Hi, we've got cleaning contractors asking for a self-driving floor sweeper for malls, factories and big halls. No water: it should sweep, vacuum and dry-wipe in one pass, and take everything from dust and small screws to a 66 mm drinks can. They want 1,500 m² an hour for four hours per charge. One cleaner looks after several machines, so it has to hold at least 25 litres or 20 kg of dirt and be emptied without tools.

It must go through 950 mm doorways, turn round in a 1.4 m aisle, and take 1:12 ramps and 10 mm door sills, also with a full load. Keep it under 1.1 m high so people can see over it, and under 160 kg empty. When it's switched off somebody has to be able to push it away, and they'll pull with up to 200 N on one side. There are children about: it needs a stop button to IEC 60947-5-5, and if it touches anyone, at any speed, it has to stop before anything hard reaches them. Below 70 dB(A), please, as shops stay open.

The charging station is already chosen. It presses two contacts against the machine's front, 50 mm apart and centred 373 mm above the floor, gives 58 V and 20 A for a 51.2 V battery, and wants contact faces at least 140 mm wide. A recharge should take about three hours. We're planning 300 machines a year at a mid-market price: solid and repairable, nothing fancy. How and where it's made is up to you.

**Design reasoning**

**What the floor and the aisle ask for**

1. **Lane.** At 0.6 m/s, 1,500 m²/h needs paths 1,500 / (0.6 × 3,600) = 0.694 m apart. Two 305 mm side brushes on 500 mm centres give a nominal 805 mm lane, so 110 mm may overlap. The 720 mm mop also covers the spacing.

2. **Loads.** I estimate 130 kg empty, 150 kg full. A 1:12 ramp takes 150 × 9.81 × 0.083 = 122 N, plus about 29 N of rolling resistance. The worst wheel load is half the full machine, 740 N, when castors lose the floor.

**Turning in 1.4 m**

3. **Axle at mid-length.** The tail's corner then sweeps a radius of about 604 mm, a 1.21 m circle. With the axle 300 mm further back, the front corner would sweep about 0.87 m, too much for the aisle. Castors stand in front and, as a pair, behind.

4. **Sprung drive wheels.** Rigid wheels between castors would hang in the air at the foot of a ramp: the frame spans 380 mm forward and 315 mm back, so the gap is 380/12 × 315/695 = 14 mm. Each wheel sits on an 8 mm steel swing arm with 24 mm of droop and 11 mm of bump. A 4.3 N/mm spring, compressed 63 mm, presses it down with 270 N. The castors are unsprung and keep the body level.

5. **Hub motors** with brakes and a hand release. They have no gears to turn backward when someone pushes the machine.

**Picking up both a can and a screw**

6. **A roller, helped by air.** Lifting screws by suction alone needs about 30 m/s through a 490 × 72 mm inlet: 1.06 m³/s, or 570 W of air power before losses. That exceeds the whole machine's 550 W. A 220 mm bristle roller throws litter overhead into a rear hopper, and a 200 W blower only has to hold the dust. The can passes 72 mm at the inlet, 81 mm over the roller's core, 84 mm at the chute and 92 mm at the hopper.

7. **Two frames on one pivot line.** The roller loses 25 mm of radius in its life. On a single frame, following that wear would drive the skirts, 3 mm above the floor, into it. So the tunnel with its skirts rides on gauge wheels, while the roller sinks inside it in curved slots.

8. **Side brushes** tilt 3° forward and outward, so that the front outer arc does the sweeping. Their arms float on the floor and are lifted by cranks.

**Dirt out, dust in**

9. **Hopper.** About 588 × 264 × 186 mm below the mouth's sill, less ribs and recesses, gives 28 litres. It slides 180 mm on sloping runners until its feet meet a sill. Then two carry handles are in reach. The slope keeps it off its top seal for most of the way. A 420 × 160 mm pleated filter sits above, with a vibration motor to shake it clean.

**Structure and skins**

10. **Frame.** S355MC plate: 5 mm base and bulkhead, 4 mm walls. S235 would have little margin when the machine drops off a sill, and this grade still bends to the walls' 4 mm inside radius. Tenons place the plates for welding, so 300 frames a year need little jigging. The front castor's load runs through two ribs and the bulkhead into the walls.

11. **Body.** Shell, lid, fascia, handle, tower and hopper are rotomoulded polyethylene, 3 to 4 mm thick. Injection tools a metre long would not pay back at this volume. Polyethylene creeps under screws, so the roof's bolts clamp steel sleeves. The small camera pods are injection-moulded ABS, because camera posts and pins need closer sizes.

12. **Handle.** Two 20 mm posts and two steel stays carry it. If one post took the whole 200 N at 130 mm: 26,000 / 765 mm³ = 34 MPa.

**What each axis needs and has**

- Wheels: about 150 N on the ramp. Two motors of 15 N·m on 100 mm radius give 300 N, 460 N at peak.
- Roller: I allow 15 N of tuft drag, 1.7 N·m. A 250 W motor through 16:60 teeth gives 2.9 N·m at 800 rpm. The shaft runs in two sealed 6002 bearings.
- Side brush: about 30 N on the tufts × 0.4 × 0.15 m = 1.8 N·m, against 3 N·m.
- Brush lift: 30 N × 224/110 × 12 mm = 0.7 N·m, against 2.4 N·m.
- Head lift: 20 kg at 216 mm, pulled at 110 mm, needs 385 N. The actuator gives 750 N and locks itself.
- Mop lift: about 25 N. It uses the same actuator, to save a spare part.

**Power, stopping and leads**

13. **Battery.** 51.2 V × 50 Ah = 2,560 Wh, and 2,560 / 550 W = 4.7 h. It stands low, just ahead of the axle.

14. **Stopping.** Stop button and hopper switch open two contactors in series. Bumper and tail edges stop the wheels. Lidar, cameras and ultrasonic heads slow the machine to 0.2 m/s near anything.

15. **Leads.** Electronics sit on a deck above the dust path. Leads pass through grommets or round the deck's edges, and the wheel motors' leads are clipped on both sides of each arm's loop. The blower's exhaust leaves through a muffler and a grille in the tail.

**How it is made**

- Plates: laser-cut and bent; the welded frames are powder-coated, most loose brackets zinc-plated. Edges that hands meet under the body are broken first.
- Stub axles, hubs, housings and bosses: turned. Roller shaft: C45, journals ground.
- Filter hood and power cover: vacuum-formed. Skirts and flat seals: die-cut.
- Bought: motors, castors, actuators, brushes, filter, battery, sensors, safety edges and fasteners.

**Assembly and service**

1. Weld and coat the frame, then bolt on the castors.
2. Build the roller head on the bench and hang it in the frame. Add mop, side brush arms and wheels. Long screws draw the wheel springs down.
3. Fit the deck with its electronics, then filter hood and blower, lidar and fascia.
4. Equip the shell, lower it over the chassis, and screw the handle's stays to the walls.
5. Add doors, filter, hopper, battery, control tray and lid, and last the side brushes and the mop's pad.

With the hopper out, star knobs free the filter and the roller's hatch. The control tray, once unscrewed, lifts aside to reach the battery and its strap. The belt's tension screws are reached through the left door with the head raised.

**Check against the brief**

- 1,500 m²/h: 1,740 nominal, without overlap, turns or slowing near obstacles. Together these may cost 14%, which has to be worked out on real floor plans; the width swept clean is to be tested.
- Can: met for size, 72 mm against 66. Pick-up of can and screws, and dust control, to be tested.
- Four hours: 4.7 h by calculation with a new battery; to be tested. Below 4 × 550 / 2,560 = 86% of its capacity it falls short, so it must be replaced by then, or a larger one chosen.
- 25 litres, 20 kg, no tools: met with 28 litres. Emptying by one cleaner: missed with a full hopper, which weighs about 24 kg to lift, a lot for one person. A trolley must lift it off its runners by the two carry handles and tip it, so that nobody carries it; that is one more thing to buy and store. Slid out, the load's middle stands only about 20 mm clear of the tail, too little for a deck under it. The trolley's hooks, and how it tips the hopper, have to be worked out.
- Doorway: met as drawn, 850 mm; to be checked again with the soft wheel covers asked for below. Height: met, 975 mm. Aisle: met as drawn, 1.21 m circle, but open again with the sprung bumper asked for below: today's corners, 119 mm further forward, would sweep 1.41 m.
- 160 kg: estimated at 130 kg; to be weighed.
- Ramp: force met. At the crest the wheels want 14 mm of bump and have 11, so a castor lifts up to 7 mm. The slots in the swing arms must be lengthened to give the 14 mm.
- 10 mm sill: to be tested. With a full hopper the rear castors carry about 520 N, and the trailing wheel arms take half the pull F off them. For a 75 mm wheel F = 0.93 × (520 − F/2), which gives 330 N from a standstill: above the motors' rated 300 N, below their 460 N peak. Rolling at 0.6 m/s the machine has 27 J and needs about 5 J, but in a doorway the sensors slow it to 0.2 m/s, which leaves 3 J. So the wheel drive must allow the 330 N for the climb.
- Pushing it when switched off: the hand releases free the wheel brakes; the effort, with roller and mop perhaps still down, is to be tested.
- 200 N on the handle: to be tested, mainly for the give of the plate under the roof.
- Stop button: met with a bought unit.
- Stopping on touch: missed at full speed. The bumper gives 25 mm in front and less round the corners. Braking unloads wheels on trailing arms: from 640 N, with a grip of 0.6, F = 0.6 × (640 − F × 148/160) = 247 N, or 1.65 m/s², so from 0.6 m/s braking alone takes 110 mm. From 0.2 m/s I expect 23 mm; to be tested. A sprung bumper must give over 144 mm in front and at the corners, as 34 mm pass before the brakes bite; its shape has to be worked out against the aisle and the charger's reach. The grip is a guess and must be measured on dusty floors first: at 0.5 the stop would take 34 + 123 = 157 mm. A 1:12 ramp takes 122 N off the braking, and from 0.6 m/s the stop would take 34 + 216 = 250 mm. So downhill, which the computer's IMU feels, the controller keeps the machine to 0.4 m/s, which needs 23 + 96 = 119 mm. In reverse, and in turns near anything, the tail keeps to 0.08 m/s and stops in 4.6 + 1.9 = 6.5 mm. Its edges give 7, too close on a guessed grip: they must be deeper, or the tail slower. The wheel hubs are hard and rely on the sensors; each needs a soft switching cover with as much give ahead of the wheel as the bumper, which takes some of the doorway's spare 100 mm. What holds it clear of the floor and of the sprung wheel has to be worked out. Trolley, sprung bumper, wheel covers, the swing arms' longer slots and the tail's deeper edges or lower speed aren't yet in the model that follows, and all five hold up its release.
- 70 dB(A): to be tested.
- Charging contacts: met for size and height, 162 mm strips at 348 and 398 mm. They lie about 49 mm behind the bumper's face, and about 168 mm behind the sprung one's, so the station's reach is to be tested. Recharge: 50 Ah / 20 A = 2.5 h plus the final taper; to be tested.
- Mid-market price: not costed.

Two more weak spots. Dropping off a sill with a full hopper may put about 210 MPa into the frame. S235 would leave only 235 / 210 = 1.1; the S355MC plates give 355 / 210 = 1.7, at a slightly higher price. That doesn't help the welds against fatigue, which is to be tested too. And above roughly 370 N of traction the front castor may lift. Both are estimates to be tested first. As the motors can peak at 460 N, the wheel drive must also cap their pull below 370 N.

design.py (build123d, millimetres) builds the pieces and their assembly, and ends with product, the parts list, where each made piece names the folder of its shop programs. Its other words: bodies: what moves as one, the first standing still; joins: how the copies of a body hold; joints: a tree, each at 0 in the pose drawn; stops: copies that meet at the end of a range; loops: pins that close a linkage; couples: gears, screws, belts and cables; followers: pushed along until they touch; rolls: how it runs on the floor; springs: their two ends; cables: drawn only; order: each copy with the way it comes from, and how far; show: about six seconds of the product at work; along: threaded on before the wire is fixed; bends: pressed aside as the other moves; in_place: wound, tied or threaded where it sits; carries: the load of its use; yearly: how many are made in a year; spec: the ratings, loads, sizes and flows of such a product; drives: what moves each axis; tools: tool points with their payload. Part 1 of 6:

FILE: design.py
"""Autonomous floor sweeper. x runs to the robot's left, y rearward from the drive axle, z up from the floor."""
import functools
import math

from build123d import *


SIDES, HANDS = (-1, 1), ("right", "left")

# Body plan, at the height of the lidar slot's ceiling
NOSE_Y, HALF_WIDTH, FLARE, LEAN = -482, 386, 1, 2.6
BOW_R, FRONT_CORNER_R = 4000, 130
TAIL_Y, PARTING_Y, WAIST_R, REAR_CORNER_R = 489, 260, 3000, 90
SKIRT_Z, BELT_Z, BELT_TOP_Z, SLOT_Z, CEILING_Z = 122, 238, 266, 250, 290
SKIRT_OUT, BELT_OUT, BELT_R = 11, 9, 30
CHIN_Y, PILLAR_X, PILLAR_R = -300, 338, 90
SHELL_WALL, ROOT_R, BLEND_R, SKIRT_R = 4, 3, 10, 9
CHIN_R = 8  # the slot's upper lip is rounder, so that the powder fills it

# Openings of the shell
FLOOR_X, FLOOR_Y, FLOOR_R = 358, (-282, 455), (12, 66)
ARM_WINDOW, ARM_WINDOW_Y, ARM_WINDOW_Z = (690, 36, 10), -294, 220  # wide enough for the raised brush discs
HATCH, HATCH_Y, TRIM_W, TRIM_T = (590, 530, 60), -105, 10, 2
BAY_X, BAY_Z, BAY_R, ARCH_R = 304, 490, 18, 120
DOOR, DOOR_Y, DOOR_Z, DOOR_T, DOOR_LAP = (430, 300, 40), -12, 445, 5, 28
VENT, VENT_PITCH, VENT_ROWS, VENT_DROP = (130, 6), 14, 5, 70  # below the deck, so that splashes stay off the electronics

# Roof, lid and the deck under it
CREST_Y, CREST_Z, ROOF_R, CROWN_R, ROOF_EDGE_R = 40, 818, 1400, 6000, 16
SEAM_Y, SEAM_Z, SEAM_R, SEAM_EDGE_R = -80, 772, 950, 9
COWL_Y, COWL_ROOT_R, FLAT_DEPTH = 200, 6, 5.5
LID_GAP, LID_WALL, LID_EDGE_R, LID_OPEN = 3, 3, 6, 111.9
DIMPLE_X, DIMPLE_ANGLE, DIMPLE_D, DIMPLE_DRAFT = 246, 20, 12.5, 25  # in each of the lid's two dimples lies the head of a screw that locks it
LID_SLEEVE, LID_SCREW_L, LID_SCREW_FLANGE = (5.3, 8, 20), 35, (11.8, 1)  # ISO 7380-2; it bears on a sleeve through both skins
LID_DISH, LID_DISH_X, DISH_DEPTH = (140, 180, 25), (-190, 0, 190), 5
HINGE_X, HINGE_SETBACK, HINGE_WELL, HINGE_SINK, HINGE_TIP_HOLE = 160, 4, (68, 68, 8), 10, 6.2

# Fascia and bumper
FASCIA_OUT, FASCIA_T, FASCIA_WALL, FASCIA_TAPER = 11, 30, 3.5, 1.5
FASCIA_BROW, FASCIA_EDGE_R, FASCIA_END_R = (12, 14), 7, 6
NOTCH_TOP, NOTCH_FLOOR, NOTCH_DEPTH = 124, 102, 10
BUMPER_Z, BUMPER_T, BUMPER_END_Y = (117, 153), 11, -308
BUMPER_REACH, BUMPER_CHAMBER_D = 30, 4  # the cushion is so much deeper in front, where it gives 25 and leads the nose pod by as much
RAIL_Z, RAIL_H, RAIL_T, RAIL_GAP, RAIL_SCREW_COUNT, BUMPER_LEAD_Z = 137, 20, 3, 1, 7, 150

# Tail: what guards it in reverse and in turns
TAIL_EDGE, TAIL_EDGE_ENDS, TAIL_EDGE_R, TAIL_RAIL_TRIM = (16, 32), (310, 130), 5, 4  # depth and height; from x beside the hopper to y behind the wheel
TAIL_SCREW_SHARES, TAIL_LEAD_SHARE, TAIL_LINK_SHARE = (0.04, 0.48, 0.96), 0.7, 0.08  # along the rail, from the hopper's side
SILL_EDGE, SILL_EDGE_Y, SILL_EDGE_Z, SILL_SCREW_X, SILL_SCREW_Y = (600, 24), 487, 102, (-220, 0, 220), 471  # the straight edge under the hopper
TAIL_SONAR_AT, CORNER_SONAR_AT, CLIFF_AT = (120, 560), (50, 300), (372, 383)  # x and z; degrees from aft and z; x and y

# Front face
SONAR_X, SONAR_Z, SONAR_PITCH, SONAR_D, SONAR_THREAD, SONAR_L = 183, 511, 34, 24, 18, 26
SONAR_RECESS, SONAR_FLOOR_Y = (68, 42, 19), -461
PANEL_Z, PANEL_RECESS, PANEL_FLOOR_Y = 373, (178, 82, 13), -472
PINHOLE_AT, PINHOLE_D = (-95, -476, 391), 4  # in the rim of the charging panel
CARRIER, CARRIER_T, CARRIER_FLOOR, CARRIER_EDGE_R = (172, 76, 10), 8, 3, 2
STRIP_L, STRIP_W, STRIP_T, STRIP_PITCH, STRIP_HOLES, STRIP_EDGE_R = 162, 11, 10, 50, 120, 3
STRIP_TAP, STRIP_STUD_L, STRIP_NUT = 6, 30, (5, 8, 4.7)  # ISO 4032 M5

# Camera pods
POD_FACE = ((-509, 629, 71), (-505, 698, 107))  # y, z and half width of its lower and upper edge
POD_ROOT = ((-468, 590, 90), (-464, 697, 123))
POD_WALL, POD_CORNER_R, POD_EYE_Z, POD_BEZELS, BEZEL_DEPTH = 3, 6, 677, (4, 7), 1.5
POD_BOSSES, POD_BOSS_D, POD_PILOT_D, POD_DRAFT = ((74, 678), (30, 651)), 11, 6.1, 0.6
SIDE_POD_Y, SIDE_POD_Z, SIDE_POD_H = -190, 684, 49
SIDE_POD_ROOT, SIDE_POD_RIDGE, SIDE_POD_BOSSES = (176, 112), 140, (140, 70)  # lengths
POD_PIN_D, POD_PIN_AT, SIDE_POD_PIN_AT = 5, (70, 606), (45, 38)  # two moulded pins place each pod on the shell
POD_SLEEVE, POD_CUSHION, POD_SQUEEZE, POD_INSERT_HEAD = (5.3, 8, 8), (8, 15, 6), 1, (8, 1)  # each screw clamps only metal, and a rubber ring draws the pod to the shell
CAMERA_WINDOW = (95, 21)
CAMERA, CAMERA_DEEP, CAMERA_EARS, CAMERA_EAR_Z, CAMERA_EAR_T, CAMERA_POST_D, CAMERA_PILOT_L = (98, 24), 20, 108, 7, 2, 4.6, 8

# Handle bridge, tower and scanners
BRIDGE_ANGLE, BRIDGE_H, BRIDGE_T, BRIDGE_X, BRIDGE_R = 13.5, 130, 44, (358, 341), 58
GRIP_X, GRIP_H, GRIP_R = (166, 316, 308), 92, 22
BRIDGE_EDGE_R, BRIDGE_FOOT_R, BRIDGE_WALL = 15, 7, 4
BRIDGE_BOLT_X, HANDLE_POST_X, HANDLE_POST_D, HANDLE_POST_L, HANDLE_POST_TAP = (-335, -30, 30, 335), 58, 20, 144.5, 22
COWL_PLATE_X, COWL_PLATE_FRONT, COWL_PLATE_TAIL, COWL_PLATE_T, COWL_PORT_D, COWL_SPACER_D = (196, 90), (13, 45), 25, 4, 30, 18
TOWER_X, TOWER_Z, TOWER_SHOULDER, TOWER_FACE_X = 104, 927, (26, 20), (92, 74)
TOWER_FRONT_Y, TOWER_EDGE_R, TOWER_WALL = (236, 268), 10, 4
TOWER_BOLTS_AT, ROOF_SLEEVE, ROOF_SEAL, ROOF_SEAL_T = (HANDLE_POST_X, 88), (6.4, 12, 6), (152, 36, 12), 5  # the roof's bolts clamp sleeves, and not the shell
SCANNER_Y, SCANNER_D, SCANNER_H, SCANNER_FOOT, SCANNER_FOOT_T, SCANNER_HOLES = 320, 50, 48, 72, 3, 61
SCANNER_WINDOW_H, SCANNER_CAP_D, SCANNER_CAP_H = 15, 32, 3
LIDAR_Y, LIDAR_D, LIDAR_H, LIDAR_HOLES = -422, 58, 43, 30
SCREEN, SCREEN_HOLES, SCREEN_SEAT = (170, 96, 12), (154, 80), 5
CONSOLE, CONSOLE_X, CONSOLE_FOOT, CONSOLE_R = ((20, 112), (102, 30)), 96, 13, 8  # upper and lower edge of the desk behind the bridge
STAY_T, STAY_W, STAY_HEAD, STAY_LEG_Y, STAY_BOLT_Z, STAY_SLOT, STAY_WAY = 4, 20, (40, 11, 45), (235, 400), 470, 8, (10, 30, 2)
STOP_X, STOP_ANGLE, ISOLATOR_AT, PANEL_THREAD, SWITCH_DEEP = 143, 16.2, (272, 585), 22, 44  # IEC 60947-5-1 22 mm devices
LID_SENSOR_AT, HOPPER_SWITCH_AT = (-330, 20), (45, 178)

# Welded frame
BASE_Z, BASE_T, BASE_X, SILL_Y, BASE_OUT, BASE_CORNER_R = 116, 5, 315, (462, 485), 7, 2
BASE_TOP = BASE_Z + BASE_T
EAR_W, SHELL_BOLT_X, SHELL_BOLT_Y = 44, 369, (-235, 160, 340)
WELL_X, WELL_Y, BRUSH_CUT_R = 302, (-103, 198), 108
BASE_WINDOWS = ((0, -191, 270, 100), (0, SILL_Y[0] - 90, 300, 180))  # x, y, width, length; under the battery, and for the hopper's feet
TENON_W, TENON_L, TENON_PLAY, WALL_TENON_Y, BULKHEAD_TENON_X, RIB_TENON_Y = 20, 4, 0.2, (-225, 340), 75, (-415, -305)  # they place the plates for welding
WALL_X, WALL_T, WALL_Y, WALL_FLANGE_X, WALL_NIP = 306, 4, (-275, 445), 338, 18
WALL_OUT = WALL_X + WALL_T
RIGHT_WINDOWS, LEFT_WINDOWS = ((-155, 388, 160, 168), (88, 395, 206, 154)), ((-120, 392, 230, 160), (112, 395, 158, 154))  # y, z, length, height
REAR_WINDOWS = ((128, 222, 100, 136), (330, 242, 170, 184), (318, 446, 120, 60))
DECK_Z, DECK_T, DECK_BOLT_X, DECK_BOLT_Y = 500, 3, 328, (-255, 0, 195, 400)
DECK_TOP = DECK_Z + DECK_T
BULKHEAD_Y, BULKHEAD_T, BULKHEAD_FOOT_X, BULKHEAD_ARCH_Z, BULKHEAD_ARCH_R = -277, 5, 150, 230, 25  # leads the front castor's load into the walls, and the battery stands against its back
TAB, TAB_T, TAB_HOLE_X, TAB_TENON_W = (36, 24), 8, 23, 12
POST_D, POST_L, MOP_BOSS_L, SPIGOT_D, SPIGOT_L, PIVOT_PLAY = 22, 43.5, 5.5, 14, 4, 0.5
PIVOT_SHIM, HEAD_SHIM = (10.2, 18, 3), (10.2, 18, 4)  # two shims locate head and mop on their left pivots; the right ones float 3.5 each way
TUNNEL_SHIM, TUNNEL_EYE_D = (12.2, 20, 1.5), 12.1  # the tunnel swings on the ends of the cheeks' bushes
EYE_BOSS_D, EYE_BOSS_L, HEAD_BOSS_L, EYE_SPIGOT_D, EYE_SOCKET = 18, 14, 25, 12, (6, 10)
STUB_FLANGE, STUB_SPIGOT_D, STUB_D, STUB_L, STUB_TAP = (40, 8), 26, 20, 37, 18
RIB_X, RIB_T, ARM_NOTCH_Y = 120, 4, -156
RIB_L, RIB_H, RIB_KNEE_R = (165, 20, 5), (20, 75, 135), 30  # tip, knee and horn, which tapers out on the bulkhead's cross member behind the shell
LIDAR_DECK_Z, LIDAR_DECK_T, LIDAR_POST_D, LIDAR_POST_TAP, LIDAR_POSTS_AT = 229, 2, 16, 12, (75, (-435, -335))
GROMMETS_AT, BATTERY_SOCKETS_AT = ((-244, -150), (244, -150), (60, -50), (-271, 50)), ((-120, -245), (-60, -245), (0, -245))
HUB_CLIP_AT, ARM_CLIP_AT, LIFT_CLIP_AT, RIB_CLIP_AT, HUB_LEAD_D, LEAD_D = (-120, 280), (-80, 122), (-262, 346), (-345, BUMPER_LEAD_Z), 6, 5
CLIP_W, CLIP_T, CLIP_LEGS_T, CLIP_REACH, GLAND_THREAD, GLAND_H = 10, 1.2, 2.6, 8, 12, 22

# Drive wheels
WHEEL_D, TYRE_X, HUB_X, HUB_CAP_D, RIM_D = 200, (362, 418), 425, 66, 150
AXLE_D, AXLE_FLATS, AXLE_L, HUB_COLLAR_D, RELEASE_LEVER = 16, 12, 25, 30, (125, 12, 3)

# Wheel suspension
SWING_PIVOT, SWING_STOP, SWING_X, SWING_T, SWING_TOP_Z = (-160, 148), (56, 148), 337, 8, 186
SWING_RANGE, SWING_SLOT, SWING_WINDOW, SWING_WINDOW_AT = [-9, 4], 24, (76, 36, 10), (-18, 146)
SLEEVE_D, SLEEVE_L, SLEEVE_SPIGOT_D, SLEEVE_BORE, SWING_FLANGE_T, SWING_EAR_R = 33, 33.5, 30, 23, 1.5, 26
SPRING_D, SPRING_WIRE, SPRING_COILS, SPRING_FITTED, SPRING_FREE = 40, 4, 13, 100, 163
SEAT_T, SEAT_SPIGOT, SEAT_PIN, SEAT_HOLE = 3, (31, 8), (8, 5), 8.3
SPRING_PLATE, SPRING_PLATE_T, SPRING_BOLTS = (40, 54, 4), 6, 72

# Castors
CASTOR_D, CASTOR_W, CASTOR_FORK_X, CASTOR_TRAIL, CASTOR_H, CASTOR_RACE_D = 75, 48, 38, 30, 108, 62
CASTOR_PLATE, CASTOR_PLATE_T, CASTOR_HOLES, CASTOR_CROWN_Z = 104, 4, 88, 93
CASTORS_AT = ((0, -410), (-220, 285), (220, 285))  # the rear pair

# Side brushes
BRUSH_X, BRUSH_Y, DISC_D, DISC_Z, TUFTS = 250, -346, 198, (84, 100), 80
BRUSH_TILT = 3  # forward and outward, so that the front outer arc sweeps and lets go in front of the roller
TUFT_SWELL, TUFT_RINGS = 1, ((96, DISC_Z[0]), (154, 24), (137, 10))  # radius and height at root, hem and tips
TUFT_PARTINGS = ((0, 40), (2, 14), (3, 26), (5, 11), (6, 33), (8, 21))  # in each ten tufts: after which, and how deep

# Side brush drives and lifts
DISC_WEB, DISC_BORE, DISC_HOLES = 6, 25, 50
HUB_FLANGE, HUB_BOSS, HUB_SPIGOT_L, HUB_SCREW_Z = (65, 8), (28, 20), 4, 14
BRUSH_ARM_PIVOT, BRUSH_ARM_W, BRUSH_ARM_T, BRUSH_ARM_Z, BRUSH_ARM_EAR_R = (-122, 156), 80, 3, 124, 11
BLOCK, BLOCK_TAP, GEARMOTOR_PILOT = (71, 20, 50), 16, 26
GEARBOX, GEARMOTOR_CAN, GEARMOTOR_SHAFT, GEARMOTOR_HOLES = (66, 76, 60), (58, 105), (12, 28), (46, 56)
CRANK_AT, CRANK_R, CRANK_DIP, CRANK_W, CRANK_T, CRANK_X = (-232, 176), 12, 10, 20, 10, 297
CRANK_SWING, CRANK_RUN_ON, CRANK_OVERRUN, BRUSH_ARM_RANGE = 90 + CRANK_DIP, 45, 1, [-4, 7.3]
CRANK_PIN_D, CRANK_PIN_SEAT_D, CRANK_WINDOW, ARM_HUMP = 8, 7.97, (22, 32, 3), (44, 26)
LIFT_PLATE, LIFT_PLATE_T, LIFT_PLATE_HOLES, LIFT_WINDOW = (80, 78), 3, (66, 56), (52, 70)

# Roller head, in its working place. Two frames swing on one pair of pivots: the tunnel rides on its gauge wheels, and the actuator
# holds the cheeks with the roller, which it lets down inside the tunnel as the tufts wear
ROLLER_AT, ROLLER_D, ROLLER_L, ROLLER_CORE_D, ROLLER_SCREW_X, ROLLER_SEAT = (30, 108), 220, 490, 70, (-176, 0, 176), 22  # the tufts press 2 into the floor
ROLLER_TUFTS, ROLLER_TUFT_PITCH, WEAR_SWING, WEAR_SLOT = 24, 19.5, 7.5, 42  # the swing follows 25 of wear
HEAD_PIVOT, HEAD_LIFT, HEAD_EYE, HEAD_EAR_R, HEAD_SLOT, RAM_FLOAT = (-170, 200), 13.7, (-37, 280), 17, (30, 6.4), 3  # the actuator slides along its upper pin to meet the cheek
GAUGE_D, GAUGE_W, GAUGE_Y, GAUGE_HOLE, GAUGE_SPACER = 75, 20, 104, 8.2, (10.2, 16, 4)
TUBE_AT, TUBE_D, TUBE_WALL = (-70, 252), 32, 3
CHEEK_X, CHEEK_T, SIDE_X, SIDE_T, SIDE_Z, SIDE_LAND = 254, 4, 249, 3, 28, 6
CHEEK_OUT, SIDE_OUT = CHEEK_X + CHEEK_T, SIDE_X + SIDE_T
TUNNEL_R, TUNNEL_T, TUNNEL_RISE, INLET_Z, KNEE_Z, CHUTE_X = 116, 1.5, 48, 72, 90, 284
MOUTH_R, MOUTH_ANGLE, MOUTH_LAND = 366, 25.5, 72  # the mouth faces away from the pivot, so that it slides on the hopper's lip
MOUTH_WINDOW, MOUTH_RISE = (468, 84, 6), 4  # what passes the 72 inlet finds 81 over the core and over the sill, 84 here and 92 into the hopper
SERVICE_WINDOW, SERVICE_SHARE, SERVICE_LAP, SERVICE_HATCH_T, SERVICE_KNOB_X = (494, 140, 4), 0.41, 8, 2, 272
FLAP_T, FLAP_SCREW_Z, FLAP_FINGERS, FLAP_SLIT = 1.5, 81, 12, 0.5
SKIRT_T, SKIRT_HEM_Z, SKIRT_SCREW_Z, SIDE_SCREW_Z, CLAMP_W, CLAMP_T = 3, 3, 43, GAUGE_D / 2, 16, 2
LONG_SKIRT, SIDE_SKIRT = (494, 5), (230, 4)  # length, screws
SHAFT_D, JOURNAL_D, SHAFT_X, SHAFT_ENDS, SHAFT_HOLE_D = 20, 15, 252, (-264, 296), 6.2
BEARING_SPRING = (26.5, 31.5, 2)
SHAFT_SHOULDERS, BEARING_JOURNAL_D, PULLEY_JOURNAL_D = (-SHAFT_X, SHAFT_X + BEARING_SPRING[2]), 15.01, 14.98  # m5 and f6
BEARING_D, BEARING_W, BEARING_RACE_D, BEARING_SEAT_D = 32, 9, 20.4, 32.01  # ISO 15, 6002; it slides in an H7 seat, the idle one against a wave spring
HOUSING_D, HOUSING_T, HOUSING_SPIGOT_D, HOUSING_NOSE_X, HOUSING_MOUTH_D, HOUSING_HOLES = 70, 6.5, 40, 247.5, 27, 56
KEY, KEY_X, KEYWAY_DEPTH = (22, 5), 283, 3  # DIN 6885 A 5 x 5
BELT_X, BELT_W, BELT_PITCH, BELT_CENTRES, BELT_ANGLE, PULLEY_TEETH = 278, 15, 5, 277.8, 8, (16, 60)  # HTD 750-5M; raised, the motor's screws lie behind the left door
MOTOR_SQUARE, MOTOR_L, MOTOR_SHAFT, MOTOR_HOLES, MOTOR_PILOT, MOTOR_SLIDE = 80, 125, (8, 32), 56, 40, 10
GUARD_W, GUARD_H, GUARD_T, GUARD_SCREWS_AT = 116, 41, 1.5, (75, 205)
RAM_SHUT, RAM_STROKE, RAM_EYE, RAM_W, RAM_OFFSET, RAM_MOTOR_L = 155, 50, 20, 40, 38, 102  # linear actuator

# Mop, in its working place
MOP_PIVOT, MOP_LIFT, MOP_EYE, MOP_Y, MOP_ARM_X, MOP_ARM_T, MOP_ARM_W = (215, 165), 12, (385, 170), 415, 320, 4, 26
PAD, HOLDER, HOLDER_T, MOP_SLOT, EYE_PLAY = (720, 96, 14), (700, 88, 16), 2, (35, 6.4), 0.6

# Hopper, filter and blower
HOPPER_X, HOPPER_Y, HOPPER_Z, HOPPER_R, HOPPER_WALL = 298, (208, 480), (123, 485), 15, 4  # 28 litres lie below the sill
HOPPER_BROW_Y, HOPPER_NECK_X, HOPPER_SHOULDER_Z, HOPPER_STOP_Z, BAY_DEPTH = 143, 221, 443, 200, 380
HOPPER_TRAVEL, HOPPER_LIFT, HOPPER_FOOT, HOPPER_FOOT_X = 180, 8.5, (25, 8, 16), 100  # two feet stop it on the sill with its carry handles in reach, until it is lifted by them
FLOOR_RIB, FLOOR_RIB_X = (24, 20), (-150, 0, 150)  # width and depth; they keep the loaded floor flat, so that the feet lift clear of the sill
HOPPER_SLOPE = 5  # it runs uphill into its place, and meets the top seal only in the last 35
RUNNER_AT, RUNNER_X, RUNNER_L, RUNNER_T, RUNNER_TENONS, GROOVE_X, GROOVE_H, GROOVE_R = (330, 390), 275, 226, 6, 160, 270, 16, 8
RUNNER_TAIL = (25, 38)  # width and length of what reaches on through the shell's opening
HOPPER_MOUTH, MOUTH_GAP, LIP_L, LIP_FLARE, LIP_T = (474, 96, 12), 14, 18, 10, 1.5
TOP_SEAL_T, SEAL_GAP, SEAL_W = 10, 7, 16  # soft foam, squeezed by 30%
TOP_SEAL, TOP_SEAL_Y, HOPPER_WINDOW, HOPPER_WINDOW_Y = (376, 152, 12), 344, (364, 112, 12), 328  # no edge of the window passes under squeezed foam
RETAINER, RETAINER_Y, RETAINER_T, RETAINER_EAR_W, RETAINER_BAR_W = (428, 196, 12), 342, 8, 30, 8
GRIP_RECESS, GRIP_RECESS_Z, GRIP_RECESS_DEPTH, PULL = (170, 60, 20), 300, 22, (120, 32, 12)
CARRY, CARRY_AT, CARRY_SEAT = (120, 36, 18), (268, 345), 6  # over the middle of the load
HOPPER_DISH, HOPPER_DISH_X = (90, 190, 20), 185
LATCH_Z, LATCH, LATCH_HEEL, LATCH_T, LATCH_HOLE, LATCH_SPRING_H = 524, (70, 40), 20, 8, 8.5, 1.5
TONGUE_W, TONGUE_H, TONGUE_GAP = 80, 75, 0.5
FILTER, FILTER_Y, FILTER_FRAME, FILTER_R, SHAKER_FRAME_T, SHAKER_BAR_W = (420, 160, 40), 332, 16, 20, 2, 44
HOOD_FLANGE, HOOD_BASE, HOOD_CROWN, HOOD_H, HOOD_DRAFT, HOOD_WALL = (520, 210), (432, 172), (388, 128), 102, 4, 3.1
FLANGE_HOLES, FILTER_KNOB_X, FILTER_PLAY = (488, 140), 241, 2
BLOWER, BLOWER_INLET, BLOWER_HOLES, BLOWER_PAD, BLOWER_SPOUT = (145, 62), 48, 96, (116, 3), (45, 48, 105)
BLOWER_MOTOR_H, BLOWER_FOOT, MUFFLER, SHAKER_X, SHAKER_HOLES, HOOD_GLAND_X = 45, (10, 2.4), (64, 130), -105, 56, -170
OUTLET_D, OUTLET_AT, OUTLET_L, OUTLET_FLANGE_D, GRILLE_HOLE, GRILLE_PITCH = 56, 95, 87.5, 80, 9, 11.5

# Battery and electronics
BATTERY, BATTERY_Y, STRAP_W, STRAP_T, STRAP_FOOT, STRAP_PAD_L, STRAP_GAP = (340, 160, 270), -191.5, 40, 3, 26, 60, 7.5
TRAY, TRAY_Y, TRAY_HOLES, TRAY_UNITS, BATTERY_BAY = (458, 140, 8), -152, (440, 104), ("Computer", "Wheel drive"), (208, -94)
UNITS = {  # x, y, length, width, height, sockets
    "Computer": (-95, -150, 200, 120, 55, 12),
    "Wheel drive": (118, -150, 150, 100, 36, 5),
    "Converter": (215, 150, 160, 90, 40, 2),
    "Logic converter": (52, 125, 80, 50, 30, 3),
    "Contactor": (20, 60, 60, 46, 60, 3),
    "Second contactor": (20, 0, 60, 46, 60, 3),
    "Safety relay": (-130, 140, 170, 70, 24, 10)}
UNIT_FOOT_T, SOCKET_PITCH, SOCKET_H, SONAR_LEAD_X = 2, 16, 6, (-226, -220, -10, -4)
PCB_T, PCB_POST_L = 1.6, 8
MOTION_PCB, MOTION_PCB_AT, MOTION_PCB_HOLES = (170, 110), (-160, 20), (79, 98)
MOTION_PLUG_X, MOTION_PLUG_Y, MOTION_END_X, MOTION_END_Y = (-62, -39, -16, 16, 39, 62), 46, 76, (-16, 16)
SENSOR_PLUG_X = sorted(side * (12 + 11.5 * k) for side in SIDES for k in range(6))
POWER_PCB, POWER_PCB_AT, POWER_PCB_HOLES = (150, 100), (200, 10), (69, 88)
POWER_PLUG_X, POWER_PLUG_Y = (-48, -18, 18, 48), 38
COVER_FLANGE, COVER_BASE, COVER_H, COVER_WALL, COVER_SCREW_X, PLUG_HOLE, LUG_HOLE = (206, 140), (166, 116), 32, 2, 97, 20, 11

# Torque hinge 60 x 60
TORQUE_HINGE_L = 60  # length along the pin
TORQUE_HINGE_W = 60  # width, open flat
TORQUE_HINGE_T = 7  # leaf thickness
TORQUE_HINGE_K = 16  # barrel diameter
TORQUE_HINGE_PIN = 8  # pin diameter
TORQUE_HINGE_HAND = 1  # 1 left: the fixed leaf at the left, seen from the front with the longer barrel at the bottom; -1 right
TORQUE_HINGE_SPLIT = 37.2  # length of the fixed leaf's barrel
TORQUE_HINGE_PX = 36  # screw pitch across the pin
TORQUE_HINGE_PY = 36  # screw pitch along the pin
TORQUE_HINGE_HOLE = 6.4  # screw hole
TORQUE_HINGE_SINK = 12.8  # countersink diameter

# Emergency stop button, IEC 60947-5-5
EMERGENCY_STOP_D = 22  # threaded body in the hole
EMERGENCY_STOP_COLLAR = 29.5  # collar diameter
EMERGENCY_STOP_COLLAR_H = 11  # collar height
EMERGENCY_STOP_HEAD = 40  # mushroom head diameter
EMERGENCY_STOP_HEAD_H = 19  # head height
EMERGENCY_STOP_RISE = 39  # head's top above the panel, without a key
EMERGENCY_STOP_TRAVEL = 5  # travel to the latch
EMERGENCY_STOP_KEY_D = 0  # lock barrel in the head, 0 for twist release
EMERGENCY_STOP_PANEL = 2  # panel thickness that it is drawn for
EMERGENCY_STOP_MAX_PANEL = 5  # thickest panel
EMERGENCY_STOP_NUT = 29  # fixing ring diameter
EMERGENCY_STOP_NUT_H = 6  # fixing ring height
EMERGENCY_STOP_DEEP = 47  # depth behind the panel's front, without solder tabs
EMERGENCY_STOP_BLOCK_W = 10  # width of one contact block
EMERGENCY_STOP_BLOCK_L = 38  # length of the contact blocks
EMERGENCY_STOP_BLOCKS = 2  # contact blocks side by side
EMERGENCY_STOP_SCREW = 5.5  # head of a terminal screw, turned from behind (0: solder tabs)
EMERGENCY_STOP_TERM_W = 0  # solder tab's width (0: screw terminals)
EMERGENCY_STOP_TERM_T = 0  # solder tab's thickness
EMERGENCY_STOP_TERM_L = 0  # solder tab's length

# Grommet
RUBBER_GROMMET_HOLE = 20  # hole in the panel
RUBBER_GROMMET_T = 3  # panel thickness
RUBBER_GROMMET_BORE = 15  # bore, for the cable
RUBBER_GROMMET_OD = 25  # flange diameter
RUBBER_GROMMET_F = 2  # flange thickness, each side
RUBBER_GROMMET_H = 7  # height over all
RUBBER_GROMMET_SKIN = 0  # skin that closes the bore at the outer face, 0 if open

# Lift motor, worm gear 58 x 40
WORM_GEAR_MOTOR_BOX_L = 58  # gearbox length
WORM_GEAR_MOTOR_BOX_W = 40  # gearbox width
WORM_GEAR_MOTOR_BOX_H = 33  # gearbox height
WORM_GEAR_MOTOR_END = 18  # from the shaft to the gearbox's far end
WORM_GEAR_MOTOR_MOTOR = 31.5  # motor diameter
WORM_GEAR_MOTOR_MOTOR_L = 52  # motor length
WORM_GEAR_MOTOR_SHAFT = 8  # output shaft's diameter
WORM_GEAR_MOTOR_OUT = 15  # shaft beyond the mounting face
WORM_GEAR_MOTOR_FLAT = 7  # shaft across its flat
WORM_GEAR_MOTOR_FLAT_L = 12  # length of the flat
WORM_GEAR_MOTOR_BACK = 0  # shaft beyond the other side (0 = one shaft end)
WORM_GEAR_MOTOR_BOSS = 13  # diameter of the bush round the shaft
WORM_GEAR_MOTOR_BOSS_H = 1  # height of that bush
WORM_GEAR_MOTOR_HX = 48  # fixing holes, along the gearbox
WORM_GEAR_MOTOR_HY = 30  # fixing holes, across
WORM_GEAR_MOTOR_SCREW = 4  # fixing thread, metric coarse
WORM_GEAR_MOTOR_DEEP = 6  # depth of the thread

# Fasteners: head diameter and height, key
PITCH = {3: 0.5, 4: 0.7, 5: 0.8, 6: 1, 8: 1.25, 10: 1.5, 12: 1.5, 16: 2, 18: 1, 22: 1.5}
CLEAR = {3: 3.4, 4: 4.5, 5: 5.5, 6: 6.6, 8: 9}  # ISO 273 medium
CAP_HEAD = {3: (5.5, 3, 2.5), 4: (7, 4, 3), 5: (8.5, 5, 4), 6: (10, 6, 5), 8: (13, 8, 6)}  # ISO 4762
BUTTON_HEAD = {4: (7.6, 2.2, 2.5), 5: (9.5, 2.75, 3), 6: (10.5, 3.3, 4), 8: (14, 4.4, 5)}  # ISO 7380
HEX_HEAD = {8: (13, 5.3)}  # ISO 4017, threaded up to the head: flats, height
SUNK_HEAD = 2.24  # ISO 10642, in thread diameters
PAN_HEAD = {2.2: (4.2, 1.8, 1.75)}  # tapping screw, with its pilot hole
SHOULDER = {6: (10, 4.5, 3, 5, 9.5), 8: (13, 5.5, 4, 6, 11), 10: (16, 7, 5, 8, 13)}  # ISO 7379, with thread and its length
RIVET_NUT = {5: (10, 1, 7, 14.5, 5.5), 6: (13, 1.5, 9, 16.5, 6.5)}  # head, its height, hole, body length, thread length
CLINCH_NUT, CLINCH_SHANK = {4: (7.9, 2, 5.4), 6: (11, 4, 8.7)}, 0.9  # body, its height, hole
WASHER = {5: (5.3, 10, 1), 6: (6.4, 12, 1.6)}  # ISO 7089
LARGE_WASHER, SPRING_WASHER, LONG_GRIP = {5: (5.3, 15, 1), 8: (8.4, 30, 1.5)}, (5.3, 10, 0.5), 3
LOCK_NUT = {5: (8, 4.7, 6.2), 8: (13, 6.8, 9.2)}  # ISO 7040: flats, height, height over the nylon ring
END_PLAY, STUD_L, PORT_D = 0.2, 6, 20
KNOB_STUD_L = {"Hatch knob": 16, "Star knob": 30}  # the filter's knobs are through their nuts before its seals are touched
SLEEVE_GRIP = 0.2  # a sleeve's interference in a polyethylene wall
RUNNING_PLAY = 0.03
BEDDING = 0.1  # under a flat seat on a moulded face
BUSH_SEAT_D = 12  # H7, for 10 x 12 bushes
PIVOT_BUSH, HEAD_BUSH, SWING_BUSH = (10, 9, 1, 18), (10, 12, 1, 18), (STUB_D, 16.5, SWING_FLANGE_T, 30)  # bore, length, wall, flange

UP, DOWN, FORE, AFT = (0, 0, 1), (0, 0, -1), (0, -1, 0), (0, 1, 0)
STANDING = (Align.CENTER, Align.CENTER, Align.MIN)


def tan(degrees):
    return math.tan(math.radians(degrees))


def front_plane(y):
    """Sketch plane at y that faces forward; its own axes are x and z."""
    return Plane.XZ.offset(-y)


def facing(point, way):
    """A place whose z points that way, with its x level."""
    level = Vector(UP).cross(Vector(way))
    return Plane(point, level if level.length > 1e-9 else (1, 0, 0), way).location


def across(x, spot, way):
    """A place at x and spot (y, z) that points along +x or -x."""
    return facing((x, *spot), (way, 0, 0))


def above(places, height):
    return [at * Pos(0, 0, height) for at in places]


def behind(places, depth):
    """The same places seen from the far side of a wall."""
    return [at * Pos(0, 0, -depth) * Rot(180, 0, 0) for at in places]


def within(frames, places):
    return [frame * at for frame in frames for at in places]


def corners(width, height):
    return [Pos(x * width / 2, y * height / 2) for x in SIDES for y in SIDES]


def pair(width):
    return [Pos(x * width / 2, 0) for x in SIDES]


def circle_of(diameter, count=3):
    return [Rot(0, 0, 90 + 360 * k / count) * Pos(diameter / 2, 0) for k in range(count)]


def swung(pivot, angle):
    return Pos(0, *pivot) * Rot(angle, 0, 0) * Pos(0, -pivot[0], -pivot[1])


def spot_of(at):
    """A place's y and z."""
    return at.position.Y, at.position.Z


def rod(diameter, low, high, places=(Pos(),), mode=Mode.ADD):
    """A round boss from low to high along z at each place, on the part being built."""
    with Locations(*above(places, low)):
        Cylinder(diameter / 2, high - low, align=STANDING, mode=mode)


def bore(diameter, low, high, places=(Pos(),)):
    rod(diameter, low, high, places, Mode.SUBTRACT)


def pad(size, low, high, places=(Pos(),), mode=Mode.ADD):
    """A block of size (width, height, corner radius) from low to high along z at each place."""
    with BuildSketch(*above(places, low)) as outline:
        RectangleRounded(*size) if size[2] else Rectangle(*size[:2])
    extrude(outline.sketch, high - low, mode=mode)


def pocket(size, low, high, places=(Pos(),)):
    pad(size, low, high, places, Mode.SUBTRACT)


def mortise(size, low, high, places):
    """Slots for tenons of this section."""
    pocket((size[0] + TENON_PLAY, size[1] + TENON_PLAY, 0), low, high, places)


def hexagon(flats, low, high, mode=Mode.ADD):
    with BuildSketch(Plane.XY.offset(low)) as outline:
        RegularPolygon(flats / 2, 6, major_radius=False)
    extrude(outline.sketch, high - low, mode=mode)


def grown(size, by):
    return size[0] + 2 * by, size[1] + 2 * by, size[2] + by


def rims(body, *heights):
    """The round edges about z at these heights."""
    return [e for e in body.edges().filter_by(GeomType.CIRCLE) if any((e.arc_center - Vector(0, 0, z)).length < 1e-4 for z in heights)]


def scoop(body, tool, radius):
    """Cuts the tool out of the part being built, and rounds the rim that this leaves."""
    before = body.part
    add(tool, mode=Mode.SUBTRACT)
    fillet(new_edges(before, tool, combined=body.part), radius)


def folded(plane, points, thickness, radius):
    """Section of a bent sheet: one face runs through the points, the metal lies on their left, bends have this inside radius."""
    face = [Vector(point) for point in points]
    lefts = [(b - a).normalized().rotate(Axis.Z, 90) for a, b in zip(face, face[1:])]
    back = [p + (a + b) * (thickness / (1 + a.dot(b))) for p, a, b in zip(face, lefts[:1] + lefts, lefts + lefts[-1:])]
    with BuildSketch(plane) as section:
        Polygon(*face, *back[::-1], align=None)
        for k in range(1, len(face) - 1):
            inside, outside = (back[k], face[k]) if lefts[k - 1].cross(lefts[k]).Z > 0 else (face[k], back[k])
            for corner, bend in ((inside, radius), (outside, radius + thickness)):
                fillet(section.vertices().sort_by_distance(corner)[0], bend)
    return section.sketch


def lean(z):
    """How far the upper body stands outside its plan at height z."""
    return (CEILING_Z - z) * tan(LEAN)


@functools.cache
def plan(out):
    """The body's outline from above, grown by out."""
    half, reach = HALF_WIDTH + out, 900
    flank = [(half - reach * tan(FLARE), PARTING_Y - reach), (half, PARTING_Y), (half - reach * tan(FLARE), PARTING_Y + reach)]
    with BuildSketch() as outline:
        Polygon(*flank, *[(-x, y) for x, y in flank[::-1]], align=None)
        for centre in (NOSE_Y + BOW_R, TAIL_Y - BOW_R):
            with Locations((0, centre)):
                Circle(BOW_R + out, mode=Mode.INTERSECT)
        fillet(outline.vertices().group_by(Axis.Y)[1], WAIST_R + out)
        fillet(outline.vertices().group_by(Axis.Y)[0], FRONT_CORNER_R + out)
        fillet(outline.vertices().group_by(Axis.Y)[-1], REAR_CORNER_R + out)
    return outline.face()


def rim_path(edges, axis):
    """These edges of the plan as a path that runs against the axis, and a sketch plane at its start whose axes are outward and up."""
    edges = edges.sort_by(axis, reverse=True)
    runs = [sorted((e @ 0, e @ 0.5, e @ 1), key=lambda point: -point.dot(axis.direction)) for e in edges]
    path = Wire([Edge.make_line(run[0], run[2]) if e.geom_type == GeomType.LINE else Edge.make_three_point_arc(*run) for e, run in zip(edges, runs)])
    return path, Plane(path @ 0, Vector(UP).cross(path % 0), path % 0)


@functools.cache
def bow(out, end_y):
    """The front of the plan, from end_y on the left flank round to the right."""
    return rim_path(plan(out).split(front_plane(end_y)).edges().sort_by(Axis.Y)[:-1], Axis.X)


@functools.cache
def haunch(out, trim):
    """The plan's left rear corner, from the hopper's bay round to the wheel, with both ends trimmed."""
    corner = plan(out).split(Plane.YZ.offset(TAIL_EDGE_ENDS[0] + trim)).split(front_plane(TAIL_EDGE_ENDS[1] + trim), Keep.BOTTOM)
    return rim_path(corner.edges().sort_by(Axis.X)[1:].sort_by(Axis.Y)[1:], Axis.Y)


def on_path(path, share, z):
    """A place so far along a path of the plan, facing out."""
    return facing(path @ share + Vector(0, 0, z), Vector(UP).cross(path % share))


def on_corner(side, angle, z):
    """A place on a rear corner of the shell, facing so many degrees from aft."""
    centre = haunch(lean(z), 0)[0].edges().filter_by(GeomType.CIRCLE).sort_by(SortBy.RADIUS)[0].arc_center
    return Pos(side * centre.X, centre.Y) * Rot(0, 0, -side * angle) * facing((0, REAR_CORNER_R + lean(z), z), (0, 1, tan(LEAN)))


def on_end(way, x, z):
    """A place on the shell's front (way -1) or back (way 1), facing out."""
    radius = BOW_R + lean(z)
    reach = math.sqrt(radius ** 2 - x ** 2)
    return facing((x, (TAIL_Y if way > 0 else NOSE_Y) + way * (reach - BOW_R), z), (x / radius, way * reach / radius, tan(LEAN)))


def on_flank(side, y, z):
    return facing((side * (HALF_WIDTH + lean(z) - (PARTING_Y - y) * tan(FLARE)), y, z), (side, -tan(FLARE), tan(LEAN)))


def on_roof(x, angle):
    """A place on the roof, so many degrees behind its crest."""
    arch = Pos(0, CREST_Y, CREST_Z - ROOF_R) * Rot(-angle, 0, 0) * Pos(0, 0, ROOF_R - CROWN_R)
    return arch * Rot(0, math.degrees(math.asin(x / CROWN_R)), 0) * Pos(0, 0, CROWN_R)


def on_facet(lower, upper, share):
    """A place on a pod's facet between two of its edges (y, z), facing out."""
    lower, upper = Vector(0, *lower[:2]), Vector(0, *upper[:2])
    return Plane(lower + (upper - lower) * share, (1, 0, 0), Vector(1, 0, 0).cross(upper - lower)).location


def camera_posts(eyes):
    return behind(within(eyes, pair(CAMERA_EARS)), CAMERA_EAR_Z)


def skirt_holes(skirt):
    length, count = skirt
    return [Pos((k / (count - 1) - 0.5) * (length - 2 * CLAMP_W), 0) for k in range(count)]


def unit_feet(name):
    length, width = UNITS[name][2:4]
    return corners(length + 14, width - 24) if width > 50 else pair(length + 14)


def unit_sockets(name):
    width, height, count = UNITS[name][3:]
    return [Pos((k - (count - 1) / 2) * SOCKET_PITCH, width / 2 - 12, height) for k in range(count)]


def pcb_holes(pitches):
    return [Pos(k * pitches[0], side * pitches[1] / 2) for k in (-1, 0, 1) for side in SIDES]


# Places on the body
ROOF_FLAT = on_roof(0, math.degrees(math.asin((COWL_Y - LID_GAP / 2 - CREST_Y) / (ROOF_R - FLAT_DEPTH)))) * Pos(0, 0, -FLAT_DEPTH)
HINGE_LINE = ROOF_FLAT * Pos(0, HINGE_SETBACK, -HINGE_SINK)
HINGES = within([HINGE_LINE], pair(2 * HINGE_X))
LID_NUTS, COWL_NUTS = (within(HINGES, within([Pos(0, way * TORQUE_HINGE_PX / 2)], pair(TORQUE_HINGE_PY))) for way in SIDES)
TOWER_BOLTS = within([ROOF_FLAT * Pos(0, TOWER_BOLTS_AT[1])], pair(2 * TOWER_BOLTS_AT[0]))
TOWER_PORT, BRIDGE = ROOF_FLAT * Pos(0, TOWER_BOLTS_AT[1]), on_roof(0, BRIDGE_ANGLE)
BRIDGE_BOLTS = [on_roof(x, BRIDGE_ANGLE) if abs(x) > HANDLE_POST_X else BRIDGE * Pos(x, 0, -BEDDING) for x in BRIDGE_BOLT_X]
TOWER_SEAT, BRIDGE_SEAT = SHELL_WALL + BEDDING, SHELL_WALL + END_PLAY + BEDDING  # how far under the roof the sleeves stand on spacers and stays
TOWER_GAP, BRIDGE_GAP = (ROOF_SLEEVE[2] + RIVET_NUT[6][1] - seat for seat in (TOWER_SEAT, BRIDGE_SEAT))  # the roof seals are squeezed by a third
COWL, COWL_TAIL = ROOF_FLAT * Pos(0, 0, -TOWER_SEAT - HINGE_SINK), BRIDGE * Pos(0, 0, -BRIDGE_SEAT - BEDDING - HINGE_SINK)
COWL_SPACERS = behind(TOWER_BOLTS, TOWER_SEAT) + behind(BRIDGE_BOLTS[1:3], BRIDGE_SEAT)
HANDLE_POSTS, POST_WAYS = (within([at], pair(2 * HANDLE_POST_X)) for at in (COWL_TAIL, BRIDGE))
STAY_SEATS, ROOF_PORTS = above(BRIDGE_BOLTS[::3], -BRIDGE_SEAT), [TOWER_PORT, BRIDGE]
SCREEN_PLACE = BRIDGE * on_facet(*CONSOLE, 0.48)  # it faces 31 degrees upward
SCREEN_NUTS = within([SCREEN_PLACE], corners(*SCREEN_HOLES))
SCANNER = Pos(0, SCANNER_Y, TOWER_Z)
SCANNER_SCREWS = within([SCANNER], circle_of(SCANNER_HOLES))
PANEL_SWITCHES = [on_roof(STOP_X, STOP_ANGLE), on_end(1, *ISOLATOR_AT), on_roof(-STOP_X, STOP_ANGLE)]  # stop, isolator, reset
LATCH_PLACE, SOUNDER = on_end(1, 0, LATCH_Z), on_end(1, -ISOLATOR_AT[0], ISOLATOR_AT[1])
LID_LOCKS = [Pos(side * DIMPLE_X, SEAM_Y, SEAM_Z - SEAM_R) * Rot(DIMPLE_ANGLE, 0, 0) * Pos(0, 0, SEAM_R) for side in SIDES]
DIMPLES = above(LID_LOCKS, RIVET_NUT[5][1] + LID_SLEEVE[2])
LATCH_NUT, = behind([LATCH_PLACE], SHELL_WALL + TONGUE_GAP + DECK_T)
SONARS = [facing((side * SONAR_X + k * SONAR_PITCH / 2, SONAR_FLOOR_Y, SONAR_Z), FORE) for side in SIDES for k in SIDES]
REAR_SONARS = [on_corner(-1, *CORNER_SONAR_AT), *(on_end(1, side * TAIL_SONAR_AT[0], TAIL_SONAR_AT[1]) for side in SIDES), on_corner(1, *CORNER_SONAR_AT)]
CLIFF_SENSORS = [facing((side * CLIFF_AT[0], CLIFF_AT[1], SKIRT_Z), DOWN) * Rot(0, 0, 90) for side in SIDES]
LID_SENSOR, HOPPER_SWITCH, HOPPER_TAG = Pos(*LID_SENSOR_AT, SEAM_Z), facing((*HOPPER_SWITCH_AT, DECK_Z), DOWN), Pos(*HOPPER_SWITCH_AT, HOPPER_Z[1])
PANEL = facing((0, PANEL_FLOOR_Y, PANEL_Z), FORE)
STRIP_SEATS = [Pos(0, k * STRIP_PITCH / 2) for k in SIDES]
STRIP_STUDS = within([PANEL], within(STRIP_SEATS, pair(STRIP_HOLES)))
NOSE_PORT = on_end(-1, 0, 660)
NOSE_SCREWS, NOSE_PINS = ([facing(on_end(-1, side * x, z).position, Plane(NOSE_PORT).z_dir) for side in SIDES for x, z in spots] for spots in (POD_BOSSES, [POD_PIN_AT]))
NOSE_EYES = above([on_facet(*POD_FACE, (POD_EYE_Z - POD_FACE[0][1]) / (POD_FACE[1][1] - POD_FACE[0][1])), on_facet(POD_ROOT[0], POD_FACE[0], 0.6)], -POD_WALL)
SIDE_PODS = above([on_flank(side, SIDE_POD_Y, SIDE_POD_Z) for side in SIDES], BEDDING)
SIDE_EYE = on_facet((-SIDE_POD_ROOT[1] / 2, 0), (0, SIDE_POD_H), 0.56) * Pos(0, 0, -POD_WALL)
SIDE_POD_SCREWS = within(SIDE_PODS, corners(*SIDE_POD_BOSSES))
SIDE_POD_PINS = within([Pos(0, SIDE_POD_PIN_AT[1])], pair(2 * SIDE_POD_PIN_AT[0]))
CAMERAS = NOSE_EYES + within(SIDE_PODS, [SIDE_EYE])
DOORS = [on_flank(side, DOOR_Y, DOOR_Z) for side in SIDES]
DOOR_HOLES = [Pos(k * (DOOR[0] / 2 - DOOR[2]), side * (DOOR[1] - DOOR_LAP) / 2) for k in (-1, 0, 1) for side in SIDES]
DOOR_NUTS = within(DOORS, DOOR_HOLES)
SHELL_NUTS = [facing((side * SHELL_BOLT_X, y, SKIRT_Z), DOWN) for side in SIDES for y in SHELL_BOLT_Y]
FASCIA_NUTS = [facing(bow(FASCIA_OUT - FASCIA_T / 2, CHIN_Y)[0] @ share + Vector(0, 0, SKIRT_Z), DOWN) for share in (0.02, 0.4, 0.6, 0.98)]
RAIL_PATH, RAIL_START = bow(FASCIA_OUT + RAIL_GAP, BUMPER_END_Y - BUMPER_T)

RAIL_SCREWS = [on_path(RAIL_PATH, 0.012 + 0.976 * k / (RAIL_SCREW_COUNT - 1), RAIL_Z) for k in range(RAIL_SCREW_COUNT)]
BUMPER_LEAD = on_path(RAIL_PATH, 0.39, BUMPER_LEAD_Z) * Pos(0, 0, -RAIL_GAP)
HAUNCHES = [Pos(0, 0, 2 * RAIL_Z) * Rot(0, 180, 0), Pos()]  # the left rail and edge, turned over, are the right ones
TAIL_PATH, TAIL_START = haunch(SKIRT_OUT - BEDDING + RAIL_GAP, TAIL_RAIL_TRIM)
TAIL_HOLES = [on_path(TAIL_PATH, share, RAIL_Z) for share in TAIL_SCREW_SHARES]
TAIL_SCREWS, TAIL_LEAD = within(HAUNCHES, TAIL_HOLES), HAUNCHES[0] * on_path(TAIL_PATH, TAIL_LEAD_SHARE, 2 * RAIL_Z - BUMPER_LEAD_Z) * Pos(0, 0, -RAIL_GAP)
TAIL_NUTS = above(TAIL_SCREWS, -RAIL_GAP - BEDDING)
HOOD = Pos(0, FILTER_Y, DECK_TOP)
FAN_TURN = Rot(0, 0, math.degrees(math.acos((BLOWER_SPOUT[2] + OUTLET_AT) / (FILTER_Y - TAIL_Y + BOW_R))))  # the outlet stands square to the bowed tail
FAN = HOOD * Pos(0, 0, HOOD_H + HOOD_WALL + BLOWER_FOOT[1]) * FAN_TURN
SPOUT = facing((BLOWER_SPOUT[1], 0, BLOWER[1] / 2), FORE)
MUFFLER_PLACE, OUTLET = FAN * SPOUT * Pos(0, 0, BLOWER_SPOUT[2]) * Rot(0, 0, LEAN), Pos(0, 0, OUTLET_AT) * Rot(0, 90, 0)
EXHAUST = MUFFLER_PLACE * OUTLET * Pos(0, 0, OUTLET_L)
GRILLE = within(above([EXHAUST], SEAL_GAP + SHELL_WALL), [Pos()] + circle_of(2 * GRILLE_PITCH, 6) + circle_of(4 * GRILLE_PITCH, 12))
SHELL_HOLES = [  # diameter, places
    (RIVET_NUT[5][2], SHELL_NUTS + DOOR_NUTS + TAIL_NUTS + LID_LOCKS), (RIVET_NUT[6][2], COWL_NUTS), (ROOF_SLEEVE[1] - SLEEVE_GRIP, TOWER_BOLTS + BRIDGE_BOLTS),
    (LATCH_HOLE, [LATCH_PLACE]), (CLEAR[5], STRIP_STUDS), (POD_SLEEVE[1] + 0.5, NOSE_SCREWS + SIDE_POD_SCREWS), (SONAR_THREAD + 0.5, SONARS + REAR_SONARS + CLIFF_SENSORS + [LID_SENSOR]),
    (PANEL_THREAD + 0.5, PANEL_SWITCHES + [SOUNDER]), (GLAND_THREAD + 0.5, ROOF_PORTS), (LEAD_D, [TAIL_LEAD]), (PINHOLE_D, [facing(PINHOLE_AT, FORE)]),
    (PORT_D, [NOSE_PORT] + SIDE_PODS), (HANDLE_POST_D + 0.5, POST_WAYS), (POD_PIN_D + 0.5, NOSE_PINS + within(SIDE_PODS, SIDE_POD_PINS)), (GRILLE_HOLE, GRILLE)]
BRIDGE_NUTS, TOWER_NUTS = behind(BRIDGE_BOLTS, -BRIDGE_GAP), behind(TOWER_BOLTS, -TOWER_GAP)
LID_TIPS = behind(LID_NUTS, (LID_NUTS[0].position.Z - SEAM_Z - LID_GAP) / Plane(ROOF_FLAT).z_dir.Z)  # the hinge screws bear in both skins
LID_HOLES = [(RIVET_NUT[6][2], LID_NUTS), (HINGE_TIP_HOLE, LID_TIPS), (LID_SLEEVE[1] - SLEEVE_GRIP, DIMPLES + behind(LID_LOCKS, -LID_GAP))]
FASCIA_HOLES = [(RIVET_NUT[5][2], FASCIA_NUTS + above(RAIL_SCREWS, -RAIL_GAP - BEDDING)), (LEAD_D + 1, [BUMPER_LEAD] + behind([BUMPER_LEAD], FASCIA_T))]
BRIDGE_HOLES = [(RIVET_NUT[6][2], BRIDGE_NUTS), (RIVET_NUT[5][2], SCREEN_NUTS), (PORT_D, [SCREEN_PLACE] + behind([BRIDGE], -BRIDGE_GAP)),
                (HANDLE_POST_D + 0.5, above(POST_WAYS, BRIDGE_H) + behind(POST_WAYS, 0.5 - BRIDGE_GAP))]
TOWER_HOLES = [(RIVET_NUT[6][2], TOWER_NUTS), (4, SCANNER_SCREWS), (PORT_D, [SCANNER] + behind([TOWER_PORT], -TOWER_GAP))]

# Places on the frame
LIFT_HOLES, LIFT_OFFSET = (WORM_GEAR_MOTOR_HY, WORM_GEAR_MOTOR_HX), WORM_GEAR_MOTOR_BOX_L / 2 - WORM_GEAR_MOTOR_END
CASTORS = [Pos(*spot) for spot in CASTORS_AT]
CASTOR_BOLTS = within(CASTORS, corners(CASTOR_HOLES, CASTOR_HOLES))
CASTOR_AXLES = [across(x, (y + CASTOR_TRAIL, CASTOR_D / 2), 1) for x, y in CASTORS_AT]
WHEELS = [across(side * (SWING_X + SWING_T), (0, WHEEL_D / 2), side) * Rot(0, 0, 90 - 90 * side) for side in SIDES]
SWING_PIVOTS, SWING_STOPS, MOP_BOSSES = ([across(side * WALL_OUT, spot, side) for side in SIDES] for spot in (SWING_PIVOT, SWING_STOP, MOP_PIVOT))
SPRINGS = [Pos(side * (WALL_OUT + TAB_HOLE_X), 0, SWING_TOP_Z + SEAT_T) * Rot(0, 0, 90 - 90 * side) for side in SIDES]
SPRING_BRIDGES, SPRING_BOLT_HOLES = above(SPRINGS, SPRING_FITTED + SEAT_T), [Pos(0, way * SPRING_BOLTS / 2) for way in SIDES]
SPRING_TABS = within(above(SPRING_BRIDGES, -TAB_T), SPRING_BOLT_HOLES)
BATTERY_TABS = [facing((side * 145, WELL_Y[0] - TAB_T, BASE_TOP + TAB_HOLE_X), AFT) * Rot(0, 0, 90) for side in SIDES]
HOPPER_TABS = [facing((side * (WALL_X - TAB_HOLE_X), HOPPER_Y[0], HOPPER_STOP_Z), FORE) * Rot(0, 0, 90 + 90 * side) for side in SIDES]
TAB_ROOT = Pos(-TAB_HOLE_X, 0, TAB_T / 2) * Rot(0, -90, 0)
TRACK = Pos(0, *RUNNER_AT) * Rot(-HOPPER_SLOPE, 0, 0)
RUNNERS = [TRACK * Pos(0, 0, -RUNNER_T / 2) * Rot(0, 90 - 90 * side, 0) * Pos(WALL_X, 0, -RUNNER_T / 2) for side in SIDES]
RUNNER_ROOTS = [across(0, (way * RUNNER_TENONS / 2, RUNNER_T / 2), 1) for way in SIDES]
WALL_TENONS = [Pos(side * (WALL_X + WALL_T / 2), y) for side in SIDES for y in WALL_TENON_Y]
RIB_TENONS, SILL_SCREWS = [Pos(0, y) for y in RIB_TENON_Y], [Pos(x, SILL_SCREW_Y) for x in SILL_SCREW_X]
LIDAR_POSTS = [Pos(side * LIDAR_POSTS_AT[0], y) for side in SIDES for y in LIDAR_POSTS_AT[1]]
LIDAR_SCREWS = within([Pos(0, LIDAR_Y)], corners(LIDAR_HOLES, LIDAR_HOLES))
BRUSH_ARMS = [Pos(side * BRUSH_X, BRUSH_Y, BRUSH_ARM_Z) * Rot(BRUSH_TILT, 0, 0) for side in SIDES]
BRUSHES = [at * Rot(0, side * BRUSH_TILT, 0) * Pos(0, 0, -BRUSH_ARM_Z) for at, side in zip(BRUSH_ARMS, SIDES)]
BLOCKS = [Pos(side * BRUSH_X, BRUSH_ARM_PIVOT[0]) for side in SIDES]
BRUSH_PIVOTS = [across(side * BRUSH_X + way * BLOCK[0] / 2, BRUSH_ARM_PIVOT, way) for side in SIDES for way in SIDES]
BLOCK_HOLES = [across(way * BLOCK[0] / 2, (0, BRUSH_ARM_PIVOT[1] - BASE_Z), way) for way in SIDES]
LIFTS = [across(side * WALL_OUT, CRANK_AT, side) * Pos(0, LIFT_OFFSET) for side in SIDES]
CRANKS = [across(side * CRANK_X, CRANK_AT, side) * Rot(0, 0, 90 + side * (90 + CRANK_DIP)) for side in SIDES]
CRANK_SCREW = Pos(0, 0, CRANK_T / 2) * Rot(0, -90, 0)
HUB_SCREW = Pos(0, 0, HUB_SCREW_Z) * Rot(90, 0, 0)
STRAP_HOLES = pair(BATTERY[0] + 2 * STRAP_T + STRAP_FOOT + 6)
DECK_BOLTS = [Pos(side * DECK_BOLT_X, y) for side in SIDES for y in DECK_BOLT_Y]
ON_DECK = {name: Pos(*unit[:2], DECK_TOP + DECK_T * (name in TRAY_UNITS)) for name, unit in UNITS.items()}
DECK_FEET, TRAY_FEET = ([Pos(*unit[:2]) * foot for name, unit in UNITS.items() if (name in TRAY_UNITS) == on_tray for foot in unit_feet(name)] for on_tray in (False, True))
TRAY_SCREWS, COVER_SCREWS = within([Pos(0, TRAY_Y)], corners(*TRAY_HOLES)), within([Pos(*POWER_PCB_AT)], pair(2 * COVER_SCREW_X))
FLANGE_SCREWS, FILTER_KNOBS = (within([Pos(0, FILTER_Y)], places) for places in (corners(*FLANGE_HOLES), pair(2 * FILTER_KNOB_X)))
COVER_HOLES = [(CLEAR[3], above(pair(2 * COVER_SCREW_X), COVER_WALL)),
               *[(PLUG_HOLE if k else LUG_HOLE, [Pos(x, row * POWER_PLUG_Y, COVER_H + COVER_WALL) for row in SIDES]) for k, x in enumerate(POWER_PLUG_X)]]
HUB_CLIPS, LIFT_CLIPS = ([across(side * WALL_OUT, spot, side) * Rot(0, 0, 90 - 90 * side) for side in SIDES] for spot in (HUB_CLIP_AT, LIFT_CLIP_AT))
RIB_CLIPS = [across(side * (RIB_X - RIB_T / 2), RIB_CLIP_AT, -side) * Rot(0, 0, 90) for side in SIDES]
